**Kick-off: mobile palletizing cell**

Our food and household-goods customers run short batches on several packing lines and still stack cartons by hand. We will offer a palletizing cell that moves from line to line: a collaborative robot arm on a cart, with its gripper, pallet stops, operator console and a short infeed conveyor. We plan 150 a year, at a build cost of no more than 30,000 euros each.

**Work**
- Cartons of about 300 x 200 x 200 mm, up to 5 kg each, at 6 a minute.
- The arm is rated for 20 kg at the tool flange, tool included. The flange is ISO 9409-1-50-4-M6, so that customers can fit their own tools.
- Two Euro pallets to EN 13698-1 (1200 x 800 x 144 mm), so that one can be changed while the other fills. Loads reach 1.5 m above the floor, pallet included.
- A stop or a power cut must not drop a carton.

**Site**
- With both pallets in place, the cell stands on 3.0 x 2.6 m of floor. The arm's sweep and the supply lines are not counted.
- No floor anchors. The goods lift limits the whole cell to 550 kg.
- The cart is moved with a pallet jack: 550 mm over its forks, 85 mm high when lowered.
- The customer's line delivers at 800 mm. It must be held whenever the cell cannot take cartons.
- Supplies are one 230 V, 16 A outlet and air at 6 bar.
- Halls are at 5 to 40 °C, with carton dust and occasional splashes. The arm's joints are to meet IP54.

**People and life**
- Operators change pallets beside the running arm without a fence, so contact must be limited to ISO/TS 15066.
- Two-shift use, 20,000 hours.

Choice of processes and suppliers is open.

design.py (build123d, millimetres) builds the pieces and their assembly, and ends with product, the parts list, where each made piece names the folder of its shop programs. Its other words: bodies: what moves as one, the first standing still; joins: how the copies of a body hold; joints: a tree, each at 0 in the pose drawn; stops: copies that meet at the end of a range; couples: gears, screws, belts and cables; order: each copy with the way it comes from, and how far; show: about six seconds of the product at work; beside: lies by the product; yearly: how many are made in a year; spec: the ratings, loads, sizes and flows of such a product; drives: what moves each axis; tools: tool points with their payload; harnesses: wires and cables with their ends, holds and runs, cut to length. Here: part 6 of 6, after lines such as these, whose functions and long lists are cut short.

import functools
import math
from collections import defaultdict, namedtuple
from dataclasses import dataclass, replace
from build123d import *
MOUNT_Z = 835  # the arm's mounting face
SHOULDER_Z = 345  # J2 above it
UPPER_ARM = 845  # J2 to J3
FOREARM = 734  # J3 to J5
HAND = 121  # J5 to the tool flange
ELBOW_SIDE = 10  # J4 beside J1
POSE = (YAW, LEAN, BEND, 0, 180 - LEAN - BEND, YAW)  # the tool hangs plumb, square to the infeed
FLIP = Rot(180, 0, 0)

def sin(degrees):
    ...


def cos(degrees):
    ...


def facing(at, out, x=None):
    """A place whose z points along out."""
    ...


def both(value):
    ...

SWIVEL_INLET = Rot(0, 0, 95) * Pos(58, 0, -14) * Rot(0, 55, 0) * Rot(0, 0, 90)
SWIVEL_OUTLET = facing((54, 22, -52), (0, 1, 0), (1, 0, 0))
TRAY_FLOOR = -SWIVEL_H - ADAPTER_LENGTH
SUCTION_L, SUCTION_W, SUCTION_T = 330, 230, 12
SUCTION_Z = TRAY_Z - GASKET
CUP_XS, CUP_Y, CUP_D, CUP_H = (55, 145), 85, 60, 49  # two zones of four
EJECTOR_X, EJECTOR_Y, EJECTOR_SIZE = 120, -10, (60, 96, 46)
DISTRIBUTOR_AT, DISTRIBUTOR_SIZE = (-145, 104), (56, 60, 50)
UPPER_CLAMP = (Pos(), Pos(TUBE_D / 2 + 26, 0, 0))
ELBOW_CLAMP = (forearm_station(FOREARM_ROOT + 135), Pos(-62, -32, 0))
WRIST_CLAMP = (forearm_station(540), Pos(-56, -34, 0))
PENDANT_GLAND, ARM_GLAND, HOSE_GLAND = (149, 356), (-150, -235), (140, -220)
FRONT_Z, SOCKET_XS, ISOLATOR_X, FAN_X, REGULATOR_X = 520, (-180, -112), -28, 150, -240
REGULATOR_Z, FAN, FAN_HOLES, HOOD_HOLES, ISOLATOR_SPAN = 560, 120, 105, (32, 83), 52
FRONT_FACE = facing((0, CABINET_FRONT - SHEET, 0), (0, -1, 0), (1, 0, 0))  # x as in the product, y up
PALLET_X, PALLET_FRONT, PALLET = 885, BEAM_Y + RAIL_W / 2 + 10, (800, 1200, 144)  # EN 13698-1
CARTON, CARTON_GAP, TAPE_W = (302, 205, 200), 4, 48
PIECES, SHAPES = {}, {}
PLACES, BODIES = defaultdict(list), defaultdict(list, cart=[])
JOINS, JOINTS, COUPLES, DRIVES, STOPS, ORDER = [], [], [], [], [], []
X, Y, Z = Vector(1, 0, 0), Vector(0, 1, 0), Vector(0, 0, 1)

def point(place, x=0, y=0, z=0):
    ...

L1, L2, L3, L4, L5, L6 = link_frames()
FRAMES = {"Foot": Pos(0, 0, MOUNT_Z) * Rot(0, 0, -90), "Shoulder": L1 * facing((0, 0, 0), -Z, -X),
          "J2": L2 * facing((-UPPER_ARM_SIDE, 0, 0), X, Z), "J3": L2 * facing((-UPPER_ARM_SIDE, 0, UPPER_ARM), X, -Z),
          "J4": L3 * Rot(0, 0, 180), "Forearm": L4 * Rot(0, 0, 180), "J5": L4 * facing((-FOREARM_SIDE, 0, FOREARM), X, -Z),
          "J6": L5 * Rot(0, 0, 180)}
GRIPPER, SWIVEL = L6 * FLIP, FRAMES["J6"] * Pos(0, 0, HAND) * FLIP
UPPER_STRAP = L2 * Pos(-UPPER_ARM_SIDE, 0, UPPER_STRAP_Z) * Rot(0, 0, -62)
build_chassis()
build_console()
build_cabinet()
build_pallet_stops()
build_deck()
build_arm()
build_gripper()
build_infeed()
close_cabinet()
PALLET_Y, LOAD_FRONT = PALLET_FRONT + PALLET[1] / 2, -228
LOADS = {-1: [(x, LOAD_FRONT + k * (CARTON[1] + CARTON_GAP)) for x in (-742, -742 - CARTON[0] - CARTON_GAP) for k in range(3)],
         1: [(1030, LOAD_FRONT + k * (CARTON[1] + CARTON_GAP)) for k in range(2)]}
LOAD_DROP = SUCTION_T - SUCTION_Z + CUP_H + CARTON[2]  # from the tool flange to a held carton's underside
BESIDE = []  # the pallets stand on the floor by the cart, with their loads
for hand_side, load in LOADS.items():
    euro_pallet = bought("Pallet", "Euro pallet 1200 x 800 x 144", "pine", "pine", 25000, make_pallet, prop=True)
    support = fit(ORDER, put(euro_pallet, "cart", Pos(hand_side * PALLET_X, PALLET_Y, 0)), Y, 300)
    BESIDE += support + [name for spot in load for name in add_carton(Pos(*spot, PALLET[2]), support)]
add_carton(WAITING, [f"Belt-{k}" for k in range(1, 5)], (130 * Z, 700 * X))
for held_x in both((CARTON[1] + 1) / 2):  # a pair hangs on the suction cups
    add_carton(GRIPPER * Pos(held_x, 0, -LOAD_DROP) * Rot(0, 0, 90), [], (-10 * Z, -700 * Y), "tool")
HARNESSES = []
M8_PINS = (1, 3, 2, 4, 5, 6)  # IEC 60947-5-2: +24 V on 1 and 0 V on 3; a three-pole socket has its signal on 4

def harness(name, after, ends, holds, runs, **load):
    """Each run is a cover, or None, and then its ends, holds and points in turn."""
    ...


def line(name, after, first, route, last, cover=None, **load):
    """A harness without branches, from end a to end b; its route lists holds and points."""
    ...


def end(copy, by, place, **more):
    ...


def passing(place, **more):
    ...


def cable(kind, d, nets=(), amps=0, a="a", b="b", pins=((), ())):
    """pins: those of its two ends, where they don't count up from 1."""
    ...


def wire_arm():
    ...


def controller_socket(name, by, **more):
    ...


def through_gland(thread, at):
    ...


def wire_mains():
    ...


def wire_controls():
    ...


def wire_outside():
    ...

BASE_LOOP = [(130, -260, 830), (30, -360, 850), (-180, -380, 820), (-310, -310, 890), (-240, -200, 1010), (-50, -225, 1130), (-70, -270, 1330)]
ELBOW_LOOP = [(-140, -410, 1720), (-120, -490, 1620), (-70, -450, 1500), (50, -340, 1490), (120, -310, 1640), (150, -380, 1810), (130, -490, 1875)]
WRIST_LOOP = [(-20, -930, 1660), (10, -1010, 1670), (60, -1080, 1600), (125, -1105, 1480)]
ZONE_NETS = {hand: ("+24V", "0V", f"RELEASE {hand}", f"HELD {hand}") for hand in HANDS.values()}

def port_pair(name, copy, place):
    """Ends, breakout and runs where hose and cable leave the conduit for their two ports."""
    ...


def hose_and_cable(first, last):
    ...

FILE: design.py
def wire_gripper():
    floor = GRIPPER * Pos(0, 0, TRAY_FLOOR)
    block = floor * Pos(*DISTRIBUTOR_AT)
    top = block * Pos(0, 0, DISTRIBUTOR_SIZE[2])

    def port(y, z):
        return block * facing((DISTRIBUTOR_SIZE[0] / 2, y, z), X, Y)

    ends, holds, runs = port_pair("ring", "Swivel ring-1", SWIVEL * SWIVEL_INLET)
    ends |= {"cart air": end("Air regulator-1", "fitting", FRONT_FACE * Pos(REGULATOR_X, REGULATOR_Z) * FLIP),
             "cart plug": controller_socket("gripper", "pluggable 3.81 6", fitted_in_place=True)}
    holds["deck"] = through_gland(40, HOSE_GLAND)
    for name, frame, (station, eye) in (("Upper", UPPER_STRAP, UPPER_CLAMP), ("Elbow", FRAMES["Forearm"], ELBOW_CLAMP),
                                        ("Wrist", FRAMES["Forearm"], WRIST_CLAMP)):
        holds[name] = passing(frame * station * eye, by=f"{name} hose clamp-1")
    runs = [(None, "cart air", (-100, -380, 540), "deck"), (None, "cart plug", "deck"),
            ("conduit 21", "deck", *BASE_LOOP, "Upper", *ELBOW_LOOP, "Elbow", "Wrist", *WRIST_LOOP, "ring")] + runs
    harness("Dress hose", "Wrist hose clamp-1", ends, holds, runs, cables=hose_and_cable("cart", "ring"))

    ends, holds, runs = port_pair("shaft", "Swivel shaft-1", GRIPPER * SWIVEL_OUTLET)
    far_ends, far_holds, far_runs = port_pair("block", "Distributor-1", port(9, 34))
    harness("Tool hose", "@gripper", ends | far_ends, holds | far_holds, runs + [("conduit 17", "shaft", point(floor, 15, 115, 36), "block")] + far_runs,
            cables=hose_and_cable("shaft", "block"))

    def end_face(side, x):
        return floor * facing((side * EJECTOR_X + x, EJECTOR_Y - side * EJECTOR_SIZE[1] / 2, 25), -Y * side, X)

    def inner_face(side, y):
        return floor * facing((side * (EJECTOR_X - EJECTOR_SIZE[0] / 2), EJECTOR_Y + y, 25), -X * side, Y)

    line("Left tube", "Distributor-1", end("Distributor-1", "fitting", port(-18, 36)), [point(floor, -52, 65, 32)],
         end("Ejector-1", "fitting", inner_face(-1, 30)),
         cables=cable("blue PU hose 8x6", 8))
    line("Right tube", "Distributor-1", end("Distributor-1", "fitting", port(-18, 12)),
         [point(floor, x, y, 15) for x, y in ((20, 76), (72, 0), (80, -90), (125, -105))],
         end("Ejector-2", "fitting", end_face(1, 10)), cables=cable("blue PU hose 8x6", 8))
    left, right = (cable("4x0.25 cable", 4.5, nets, 0.15, pins=[M8_PINS] * 2) for nets in ZONE_NETS.values())
    line("Left valve", "Distributor-1", end("Distributor-1", "M8 4", top * Pos(-18, 18), exit=[0, -1, 0], keyed="marked left"), [],
         end("Ejector-1", "lead", end_face(-1, -18), pitch=0.8), cables=left)
    line("Right valve", "Distributor-1", end("Distributor-1", "M8 4", top * facing((14, -18, 0), Z, Y), exit=[1, 0, 0], keyed="marked right"),
         [point(floor, x, y, 20) for x, y in ((-72, 0), (-50, -62), (20, -72))], end("Ejector-2", "lead", inner_face(1, -30), pitch=0.8), cables=right)


wire_arm()
wire_mains()
wire_controls()
wire_outside()
wire_gripper()


# ================================================================ the cell at work
def reaching(x, y, z, turn=0, bank=0):
    """Joint values that bring the underside of the held cartons to a point, turned about the plumb line."""
    out, down = math.sqrt(x ** 2 + y ** 2 - ELBOW_SIDE ** 2), MOUNT_Z + SHOULDER_Z - z - LOAD_DROP - HAND
    bend = math.degrees(math.acos((out ** 2 + down ** 2 - UPPER_ARM ** 2 - FOREARM ** 2) / (2 * UPPER_ARM * FOREARM)))
    lean = math.degrees(math.atan2(out, -down) - math.atan2(FOREARM * sin(bend), UPPER_ARM + FOREARM * cos(bend)))
    yaw = math.degrees(math.atan2(x, -y) + math.atan2(ELBOW_SIDE, out))
    pose = (yaw, lean, bend, bank, 180 - lean - bend, yaw + turn)
    return {f"J{n}": round(value - drawn, 2) for n, (value, drawn) in enumerate(zip(pose, POSE), 1)}


FREE_X, FREE_Y = LOADS[1][0][0] - CARTON[0] - CARTON_GAP, LOAD_FRONT + (CARTON[1] + CARTON_GAP) / 2
# Shown faster than the cell runs as delivered, when the controller caps arm and tool at 0.25 m/s
SHOW = [{"move": {**reaching(620, -760, 1180, 40, 20), "head axle": 360}, "seconds": 1.6},
        {"move": {**reaching(FREE_X, FREE_Y, 800, 90), "head axle": 720}, "seconds": 1.6},
        {"move": reaching(FREE_X - 40, FREE_Y, PALLET[2] + CARTON[2] + 30, 90), "seconds": 1.4},
        {"move": reaching(FREE_X, FREE_Y, PALLET[2] + 0.5, 90), "seconds": 1.4}]

VACUUM = [{"of": "air", "bar": 0.8, "bore": 5, "in": point(GRIPPER, side * CUP_XS[1], CUP_Y, SUCTION_Z - SUCTION_T - 10),
           "out": point(GRIPPER, side * EJECTOR_X, EJECTOR_Y, TRAY_FLOOR + 10)} for side in both(1)]


def copies(piece):
    shape = SHAPES[piece]()
    return [place * shape for place in PLACES[piece]]


if __name__ == "__main__":
    assembly = Compound(children=[
        *copies("Plinth"),  # Plinth
        *copies("Runner left"),  # Runner left
        *copies("Runner right"),  # Runner right
        *copies("Cross member"),  # Cross member
        *copies("Front beam"),  # Front beam
        *copies("Rear beam"),  # Rear beam
        *copies("Rear strut"),  # Rear strut
        *copies("Foot block"),  # Foot block
        *copies("Pedestal"),  # Pedestal
        *copies("Gusset"),  # Gusset
        *copies("Pedestal plate"),  # Pedestal plate
        *copies("Earth stud"),  # Earth stud
        *copies("Earth screw"),  # Earth screw
        *copies("Levelling foot"),  # Levelling foot
        *copies("Sole pad"),  # Sole pad
        *copies("Lock nut M16"),  # Lock nut M16
        *copies("Rivet nut M10 grip 5"),  # Rivet nut M10 grip 5
        *copies("Rivet nut M8 grip 5"),  # Rivet nut M8 grip 5
        *copies("Runner plug"),  # Runner plug
        *copies("Beam plug"),  # Beam plug
        *copies("Tie mount 2"),  # Tie mount 2
        *copies("Tie mount 1"),  # Tie mount 1
        *copies("Diamond pin"),  # Diamond pin
        *copies("Dowel 8x20"),  # Dowel 8x20
        *copies("Console wall"),  # Console wall
        *copies("Floor cleat"),  # Floor cleat
        *copies("Desk cleat"),  # Desk cleat
        *copies("Console back"),  # Console back
        *copies("Cable hook"),  # Cable hook
        *copies("Rivet nut M5 grip 2.5"),  # Rivet nut M5 grip 2.5
        *copies("Rivet nut M5 grip 3"),  # Rivet nut M5 grip 3
        *copies("Cap screw M6x16"),  # Cap screw M6x16
        *copies("Grommet"),  # Grommet
        *copies("Plate spacer"),  # Plate spacer
        *copies("Equipment plate"),  # Equipment plate
        *copies("Rivet nut M4 grip 2.5"),  # Rivet nut M4 grip 2.5
        *copies("Button screw M5x30"),  # Button screw M5x30
        *copies("Mounting rail"),  # Mounting rail
        *copies("Button screw M4x12"),  # Button screw M4x12
        *copies("Earth bar"),  # Earth bar
        *copies("Button screw M4x20"),  # Button screw M4x20
        *copies("Breaker"),  # Breaker
        *copies("Terminals"),  # Terminals
        *copies("Power supply"),  # Power supply
        *copies("Inverter"),  # Inverter
        *copies("Safety controller"),  # Safety controller
        *copies("Safety relay"),  # Safety relay
        *copies("IO module"),  # IO module
        *copies("Controller"),  # Controller
        *copies("Desk"),  # Desk
        *copies("Cradle"),  # Cradle
        *copies("Reset button"),  # Reset button
        *copies("Reset button head"),  # Reset button head
        *copies("Contact block"),  # Contact block
        *copies("Pallet selector"),  # Pallet selector
        *copies("Pallet selector head"),  # Pallet selector head
        *copies("Pallet lamp"),  # Pallet lamp
        *copies("Pallet lamp head"),  # Pallet lamp head
        *copies("Legend plate"),  # Legend plate
        *copies("Button screw M5x16"),  # Button screw M5x16
        *copies("Pendant"),  # Pendant
        *copies("Pendant screen"),  # Pendant screen
        *copies("Pendant stop"),  # Pendant stop
        *copies("Cabinet front"),  # Cabinet front
        *copies("Cabinet side left"),  # Cabinet side left
        *copies("Door"),  # Door
        *copies("Hinge leaf"),  # Hinge leaf
        *copies("Hinge flap"),  # Hinge flap
        *copies("Cabinet side right"),  # Cabinet side right
        *copies("Deck strip"),  # Deck strip

        *copies("Cabinet flange"),  # Cabinet flange
        *copies("Lock barrel"),  # Lock barrel
        *copies("Lock insert"),  # Lock insert
        *copies("Door seal"),  # Door seal
        *copies("Panel nut M19"),  # Panel nut M19
        *copies("Lock cam"),  # Lock cam
        *copies("Button screw M5x8"),  # Button screw M5x8
        *copies("Fan"),  # Fan
        *copies("Button screw M4x35"),  # Button screw M4x35
        *copies("Lock nut M4"),  # Lock nut M4
        *copies("Line socket"),  # Line socket
        *copies("Panel nut M16"),  # Panel nut M16
        *copies("Tie mount 4"),  # Tie mount 4
        *copies("Cabinet seal"),  # Cabinet seal
        *copies("Button screw M6x12"),  # Button screw M6x12
        *copies("Mains bulkhead"),  # Mains bulkhead
        *copies("Infeed bulkhead"),  # Infeed bulkhead
        *copies("Isolator"),  # Isolator
        *copies("Air regulator"),  # Air regulator
        *copies("Cap screw M4x16"),  # Cap screw M4x16
        *copies("Mains hood"),  # Mains hood
        *copies("Infeed hood"),  # Infeed hood
        *copies("Pallet guide left"),  # Pallet guide left
        *copies("Ramp rib"),  # Ramp rib
        *copies("Pallet sensor"),  # Pallet sensor
        *copies("Sensor boss"),  # Sensor boss
        *copies("Panel nut M18"),  # Panel nut M18
        *copies("Button screw M8x20"),  # Button screw M8x20
        *copies("Pallet rail"),  # Pallet rail
        *copies("Outrigger nut"),  # Outrigger nut
        *copies("Outrigger foot"),  # Outrigger foot
        *copies("Outrigger knob"),  # Outrigger knob
        *copies("Lock nut M12"),  # Lock nut M12
        *copies("Pallet guide right"),  # Pallet guide right
        *copies("Deck"),  # Deck
        *copies("Gland M25"),  # Gland M25
        *copies("Panel nut M25"),  # Panel nut M25
        *copies("Gland M40"),  # Gland M40
        *copies("Panel nut M40"),  # Panel nut M40
        *copies("Hatch gasket"),  # Hatch gasket
        *copies("Hatch"),  # Hatch
        *copies("Gland M16"),  # Gland M16
        *copies("Foot"),  # Foot
        *copies("Base socket"),  # Base socket
        *copies("Reducer case 45"),  # Reducer case 45
        *copies("Reducer output 45"),  # Reducer output 45
        *copies("Wave generator 45"),  # Wave generator 45
        *copies("Rotor shaft 45"),  # Rotor shaft 45
        *copies("Magnet ring 45"),  # Magnet ring 45
        *copies("Cap screw M4x35"),  # Cap screw M4x35
        *copies("Motor sleeve 45"),  # Motor sleeve 45
        *copies("Stator 45"),  # Stator 45
        *copies("Bearing inner ring large"),  # Bearing inner ring large
        *copies("Bearing outer ring large"),  # Bearing outer ring large
        *copies("Wave spring large"),  # Wave spring large
        *copies("End shield 45"),  # End shield 45
        *copies("Cap screw M4x14"),  # Cap screw M4x14
        *copies("Brake 92"),  # Brake 92
        *copies("Brake disc 92"),  # Brake disc 92
        *copies("Cap screw M3x30"),  # Cap screw M3x30
        *copies("Motor encoder ring large"),  # Motor encoder ring large
        *copies("Set screw M3x4"),  # Set screw M3x4
        *copies("Cap screw M6x30"),  # Cap screw M6x30
        *copies("Joint seal 45"),  # Joint seal 45
        *copies("Torque sensor 45"),  # Torque sensor 45
        *copies("Cable tube 45"),  # Cable tube 45
        *copies("Strain gauges 45"),  # Strain gauges 45
        *copies("Torque board large"),  # Torque board large
        *copies("Cap screw M8x25"),  # Cap screw M8x25
        *copies("Standoff M3x70"),  # Standoff M3x70
        *copies("Output encoder ring large"),  # Output encoder ring large
        *copies("Board carrier 92"),  # Board carrier 92
        *copies("Tube bearing inner ring large"),  # Tube bearing inner ring large
        *copies("Tube bearing outer ring large"),  # Tube bearing outer ring large
        *copies("Board spacer"),  # Board spacer
        *copies("Encoder board large"),  # Encoder board large
        *copies("Stacking header"),  # Stacking header
        *copies("Cap screw M3x10"),  # Cap screw M3x10
        *copies("Cable guide large"),  # Cable guide large
        *copies("Thermal pad large"),  # Thermal pad large
        *copies("Drive board large"),  # Drive board large
        *copies("Loop post"),  # Loop post
        *copies("Cap screw M10x30"),  # Cap screw M10x30
        *copies("Base plug"),  # Base plug
        *copies("Shoulder housing"),  # Shoulder housing
        *copies("Dowel 3x8"),  # Dowel 3x8
        *copies("Countersunk screw M5x12"),  # Countersunk screw M5x12
        *copies("Joint band 45"),  # Joint band 45
        *copies("Upper arm tube"),  # Upper arm tube
        *copies("Tube tie mount"),  # Tube tie mount
        *copies("Tube collar"),  # Tube collar
        *copies("J2 housing"),  # J2 housing
        *copies("Dowel 5x20"),  # Dowel 5x20
        *copies("Countersunk screw M6x20"),  # Countersunk screw M6x20
        *copies("J3 housing"),  # J3 housing
        *copies("Reducer case 50"),  # Reducer case 50
        *copies("Reducer output 50"),  # Reducer output 50
        *copies("Wave generator 50"),  # Wave generator 50
        *copies("Rotor shaft 50"),  # Rotor shaft 50
        *copies("Magnet ring 50"),  # Magnet ring 50
        *copies("Cap screw M4x60"),  # Cap screw M4x60
        *copies("Motor sleeve 50"),  # Motor sleeve 50
        *copies("Stator 50"),  # Stator 50
        *copies("Torque sensor 50"),  # Torque sensor 50
        *copies("Cable tube 50"),  # Cable tube 50
        *copies("Strain gauges 50"),  # Strain gauges 50
        *copies("Inlet post"),  # Inlet post
        *copies("Reducer case 40"),  # Reducer case 40
        *copies("Reducer output 40"),  # Reducer output 40
        *copies("Wave generator 40"),  # Wave generator 40
        *copies("Rotor shaft 40"),  # Rotor shaft 40
        *copies("Magnet ring 40"),  # Magnet ring 40
        *copies("Motor sleeve 40"),  # Motor sleeve 40
        *copies("Stator 40"),  # Stator 40
        *copies("End shield 40"),  # End shield 40
        *copies("Cap screw M3x12"),  # Cap screw M3x12
        *copies("Brake 78"),  # Brake 78
        *copies("Brake disc 78"),  # Brake disc 78
        *copies("Cap screw M3x25"),  # Cap screw M3x25
        *copies("Cap screw M5x25"),  # Cap screw M5x25
        *copies("Joint seal 40"),  # Joint seal 40
        *copies("Torque sensor 40"),  # Torque sensor 40
        *copies("Cable tube 40"),  # Cable tube 40
        *copies("Strain gauges 40"),  # Strain gauges 40
        *copies("Cap screw M6x20"),  # Cap screw M6x20
        *copies("Standoff M3x35"),  # Standoff M3x35
        *copies("Board carrier 78"),  # Board carrier 78
        *copies("J4 housing"),  # J4 housing
        *copies("Joint band 40"),  # Joint band 40
        *copies("Reducer case 25"),  # Reducer case 25
        *copies("Reducer output 25"),  # Reducer output 25
        *copies("Wave generator 25"),  # Wave generator 25
        *copies("Rotor shaft 25"),  # Rotor shaft 25
        *copies("Magnet ring 25"),  # Magnet ring 25
        *copies("Motor sleeve 25"),  # Motor sleeve 25
        *copies("Stator 25"),  # Stator 25
        *copies("Bearing inner ring small"),  # Bearing inner ring small
        *copies("Bearing outer ring small"),  # Bearing outer ring small
        *copies("Wave spring small"),  # Wave spring small
        *copies("End shield 25"),  # End shield 25
        *copies("Brake 56"),  # Brake 56
        *copies("Brake disc 56"),  # Brake disc 56
        *copies("Cap screw M3x20"),  # Cap screw M3x20
        *copies("Motor encoder ring small"),  # Motor encoder ring small
        *copies("Drive tube"),  # Drive tube
        *copies("Cap screw M4x8"),  # Cap screw M4x8
        *copies("Spindle"),  # Spindle
        *copies("Cap screw M4x25"),  # Cap screw M4x25
        *copies("Joint seal 25"),  # Joint seal 25
        *copies("Taper bearing cone"),  # Taper bearing cone
        *copies("Taper bearing cup"),  # Taper bearing cup
        *copies("Setting ring"),  # Setting ring
        *copies("Forearm hub"),  # Forearm hub
        *copies("Spindle nut"),  # Spindle nut
        *copies("Torque sensor 25 small"),  # Torque sensor 25 small
        *copies("Cable tube 25 long"),  # Cable tube 25 long
        *copies("Strain gauges 25 small"),  # Strain gauges 25 small
        *copies("Torque board small"),  # Torque board small
        *copies("Countersunk screw M4x10"),  # Countersunk screw M4x10
        *copies("Output encoder ring small"),  # Output encoder ring small
        *copies("Board carrier 56"),  # Board carrier 56
        *copies("Tube bearing inner ring small"),  # Tube bearing inner ring small
        *copies("Tube bearing outer ring small"),  # Tube bearing outer ring small
        *copies("Encoder board small"),  # Encoder board small
        *copies("Cable guide small"),  # Cable guide small
        *copies("Thermal pad small"),  # Thermal pad small
        *copies("Drive board small"),  # Drive board small
        *copies("Forearm"),  # Forearm
        *copies("Countersunk screw M4x12"),  # Countersunk screw M4x12
        *copies("Joint band 25"),  # Joint band 25
        *copies("J5 housing"),  # J5 housing
        *copies("Dowel 5x14"),  # Dowel 5x14
        *copies("Countersunk screw M5x16"),  # Countersunk screw M5x16
        *copies("Cap screw M4x20"),  # Cap screw M4x20
        *copies("Torque sensor 25"),  # Torque sensor 25
        *copies("Cable tube 25"),  # Cable tube 25
        *copies("Strain gauges 25"),  # Strain gauges 25
        *copies("Standoff M3x45"),  # Standoff M3x45
        *copies("J6 housing"),  # J6 housing
        *copies("Reducer case 20"),  # Reducer case 20
        *copies("Reducer output 20"),  # Reducer output 20
        *copies("Wave generator 20"),  # Wave generator 20
        *copies("Rotor shaft 20"),  # Rotor shaft 20
        *copies("Magnet ring 20"),  # Magnet ring 20
        *copies("Motor sleeve 20"),  # Motor sleeve 20
        *copies("Stator 20"),  # Stator 20
        *copies("End shield 20"),  # End shield 20
        *copies("Cap screw M3x16"),  # Cap screw M3x16
        *copies("Joint seal 20"),  # Joint seal 20
        *copies("Torque sensor 20"),  # Torque sensor 20
        *copies("Cable tube 20"),  # Cable tube 20
        *copies("Strain gauges 20"),  # Strain gauges 20
        *copies("Standoff M3x15"),  # Standoff M3x15
        *copies("Tool flange"),  # Tool flange
        *copies("Joint band 20"),  # Joint band 20
        *copies("Tool socket"),  # Tool socket
        *copies("Shoulder gasket"),  # Shoulder gasket
        *copies("Shoulder cap"),  # Shoulder cap
        *copies("Light ring"),  # Light ring
        *copies("J2 gasket"),  # J2 gasket
        *copies("J2 cap"),  # J2 cap
        *copies("J3 gasket"),  # J3 gasket
        *copies("J3 cap"),  # J3 cap
        *copies("J4 gasket"),  # J4 gasket
        *copies("J4 cap"),  # J4 cap
        *copies("J5 gasket"),  # J5 gasket
        *copies("J5 cap"),  # J5 cap
        *copies("J6 gasket"),  # J6 gasket
        *copies("J6 cap"),  # J6 cap
        *copies("Swivel saddle"),  # Swivel saddle
        *copies("J5 guard A"),  # J5 guard A
        *copies("Cap screw M4x10"),  # Cap screw M4x10
        *copies("J5 guard B"),  # J5 guard B
        *copies("J6 guard A"),  # J6 guard A
        *copies("J6 guard B"),  # J6 guard B
        *copies("Dowel 6x12"),  # Dowel 6x12
        *copies("Swivel shaft"),  # Swivel shaft
        *copies("Swivel ring"),  # Swivel ring
        *copies("Tool adapter"),  # Tool adapter
        *copies("Cap screw M6x90"),  # Cap screw M6x90
        *copies("Suction plate"),  # Suction plate
        *copies("Suction gasket"),  # Suction gasket
        *copies("Gripper tray"),  # Gripper tray
        *copies("Button screw M5x12"),  # Button screw M5x12
        *copies("Ejector"),  # Ejector
        *copies("Port seal"),  # Port seal
        *copies("Cap screw M5x50"),  # Cap screw M5x50
        *copies("Distributor"),  # Distributor
        *copies("Cup fitting"),  # Cup fitting
        *copies("Suction cup"),  # Suction cup
        *copies("Long bumper"),  # Long bumper
        *copies("Short bumper"),  # Short bumper
        *copies("Cap screw M6x25"),  # Cap screw M6x25
        *copies("Upper hose clamp"),  # Upper hose clamp
        *copies("Elbow hose clamp"),  # Elbow hose clamp
        *copies("Wrist hose clamp"),  # Wrist hose clamp
        *copies("Rung"),  # Rung
        *copies("Leg"),  # Leg
        *copies("Leg plug"),  # Leg plug
        *copies("Rivet nut M6 grip 3"),  # Rivet nut M6 grip 3
        *copies("Castor fork"),  # Castor fork
        *copies("Castor wheel"),  # Castor wheel
        *copies("Near frame"),  # Near frame
        *copies("Rivet nut M4 grip 3"),  # Rivet nut M4 grip 3
        *copies("Button screw M6x20"),  # Button screw M6x20
        *copies("Far frame"),  # Far frame
        *copies("Pulley"),  # Pulley
        *copies("Head axle"),  # Head axle
        *copies("Set screw M6x16"),  # Set screw M6x16
        *copies("Bearing insert"),  # Bearing insert
        *copies("Bearing unit"),  # Bearing unit
        *copies("Set screw M5x5"),  # Set screw M5x5
        *copies("Lock nut M10"),  # Lock nut M10
        *copies("Tail axle"),  # Tail axle
        *copies("Bed"),  # Bed
        *copies("Nip bar"),  # Nip bar
        *copies("Countersunk screw M6x30"),  # Countersunk screw M6x30
        *copies("Bed sleeve"),  # Bed sleeve
        *copies("Bed washer"),  # Bed washer
        *copies("Button screw M6x25"),  # Button screw M6x25
        *copies("Belt"),  # Belt
        *copies("Nip pan"),  # Nip pan
        *copies("Rivet nut M5 grip 2"),  # Rivet nut M5 grip 2
        *copies("Axle key"),  # Axle key
        *copies("Arm spacer"),  # Arm spacer
        *copies("Gearmotor"),  # Gearmotor
        *copies("Gearmotor output"),  # Gearmotor output
        *copies("Rating plate"),  # Rating plate
        *copies("Lock nut M8"),  # Lock nut M8
        *copies("Cap screw M8x70"),  # Cap screw M8x70
        *copies("Stop shelf"),  # Stop shelf
        *copies("Stop box"),  # Stop box
        *copies("Stop button"),  # Stop button
        *copies("Button screw M5x20"),  # Button screw M5x20
        *copies("Photocell"),  # Photocell
        *copies("Cap screw M4x45"),  # Cap screw M4x45
        *copies("Near rod"),  # Near rod
        *copies("Far rod"),  # Far rod
        *copies("Post"),  # Post
        *copies("Button screw M6x35"),  # Button screw M6x35
        *copies("Rod tee"),  # Rod tee
        *copies("Short stay"),  # Short stay
        *copies("Post knob"),  # Post knob
        *copies("Rod collar"),  # Rod collar
        *copies("Set screw M6x8"),  # Set screw M6x8
        *copies("Long stay"),  # Long stay
        *copies("Slanted tee"),  # Slanted tee
        *copies("Middle stay"),  # Middle stay
        *copies("Stop bar"),  # Stop bar
        *copies("Set screw M6x12"),  # Set screw M6x12
        *copies("Tie bracket"),  # Tie bracket
        *copies("Service panel"),  # Service panel
        *copies("Pallet"),  # Pallet
        *copies("Carton"),  # Carton
        *copies("Carton tape"),  # Carton tape
    ])

product = {
    "name": "Mobile cobot palletizing cart",
    "yearly": 150,
    "pieces": PIECES,
    "bodies": dict(BODIES),
    "joins": JOINS,
    "joints": JOINTS,
    "stops": STOPS,
    "couples": COUPLES,
    "drives": DRIVES,
    "tools": [{"on": "Tool flange-1", "at": point(L6), "payload_kg": 20}],  # at the flange: the gripper is part of the 20 kg
    "harnesses": HARNESSES,
    "order": ORDER,
    "beside": BESIDE,
    "show": SHOW,
    "spec": {"grams": 490000, "volts": 230, "watts": 3300, "mates": [["Tool flange-1", "PCD 50"]], "flows": VACUUM},  # the mass is an estimate
}
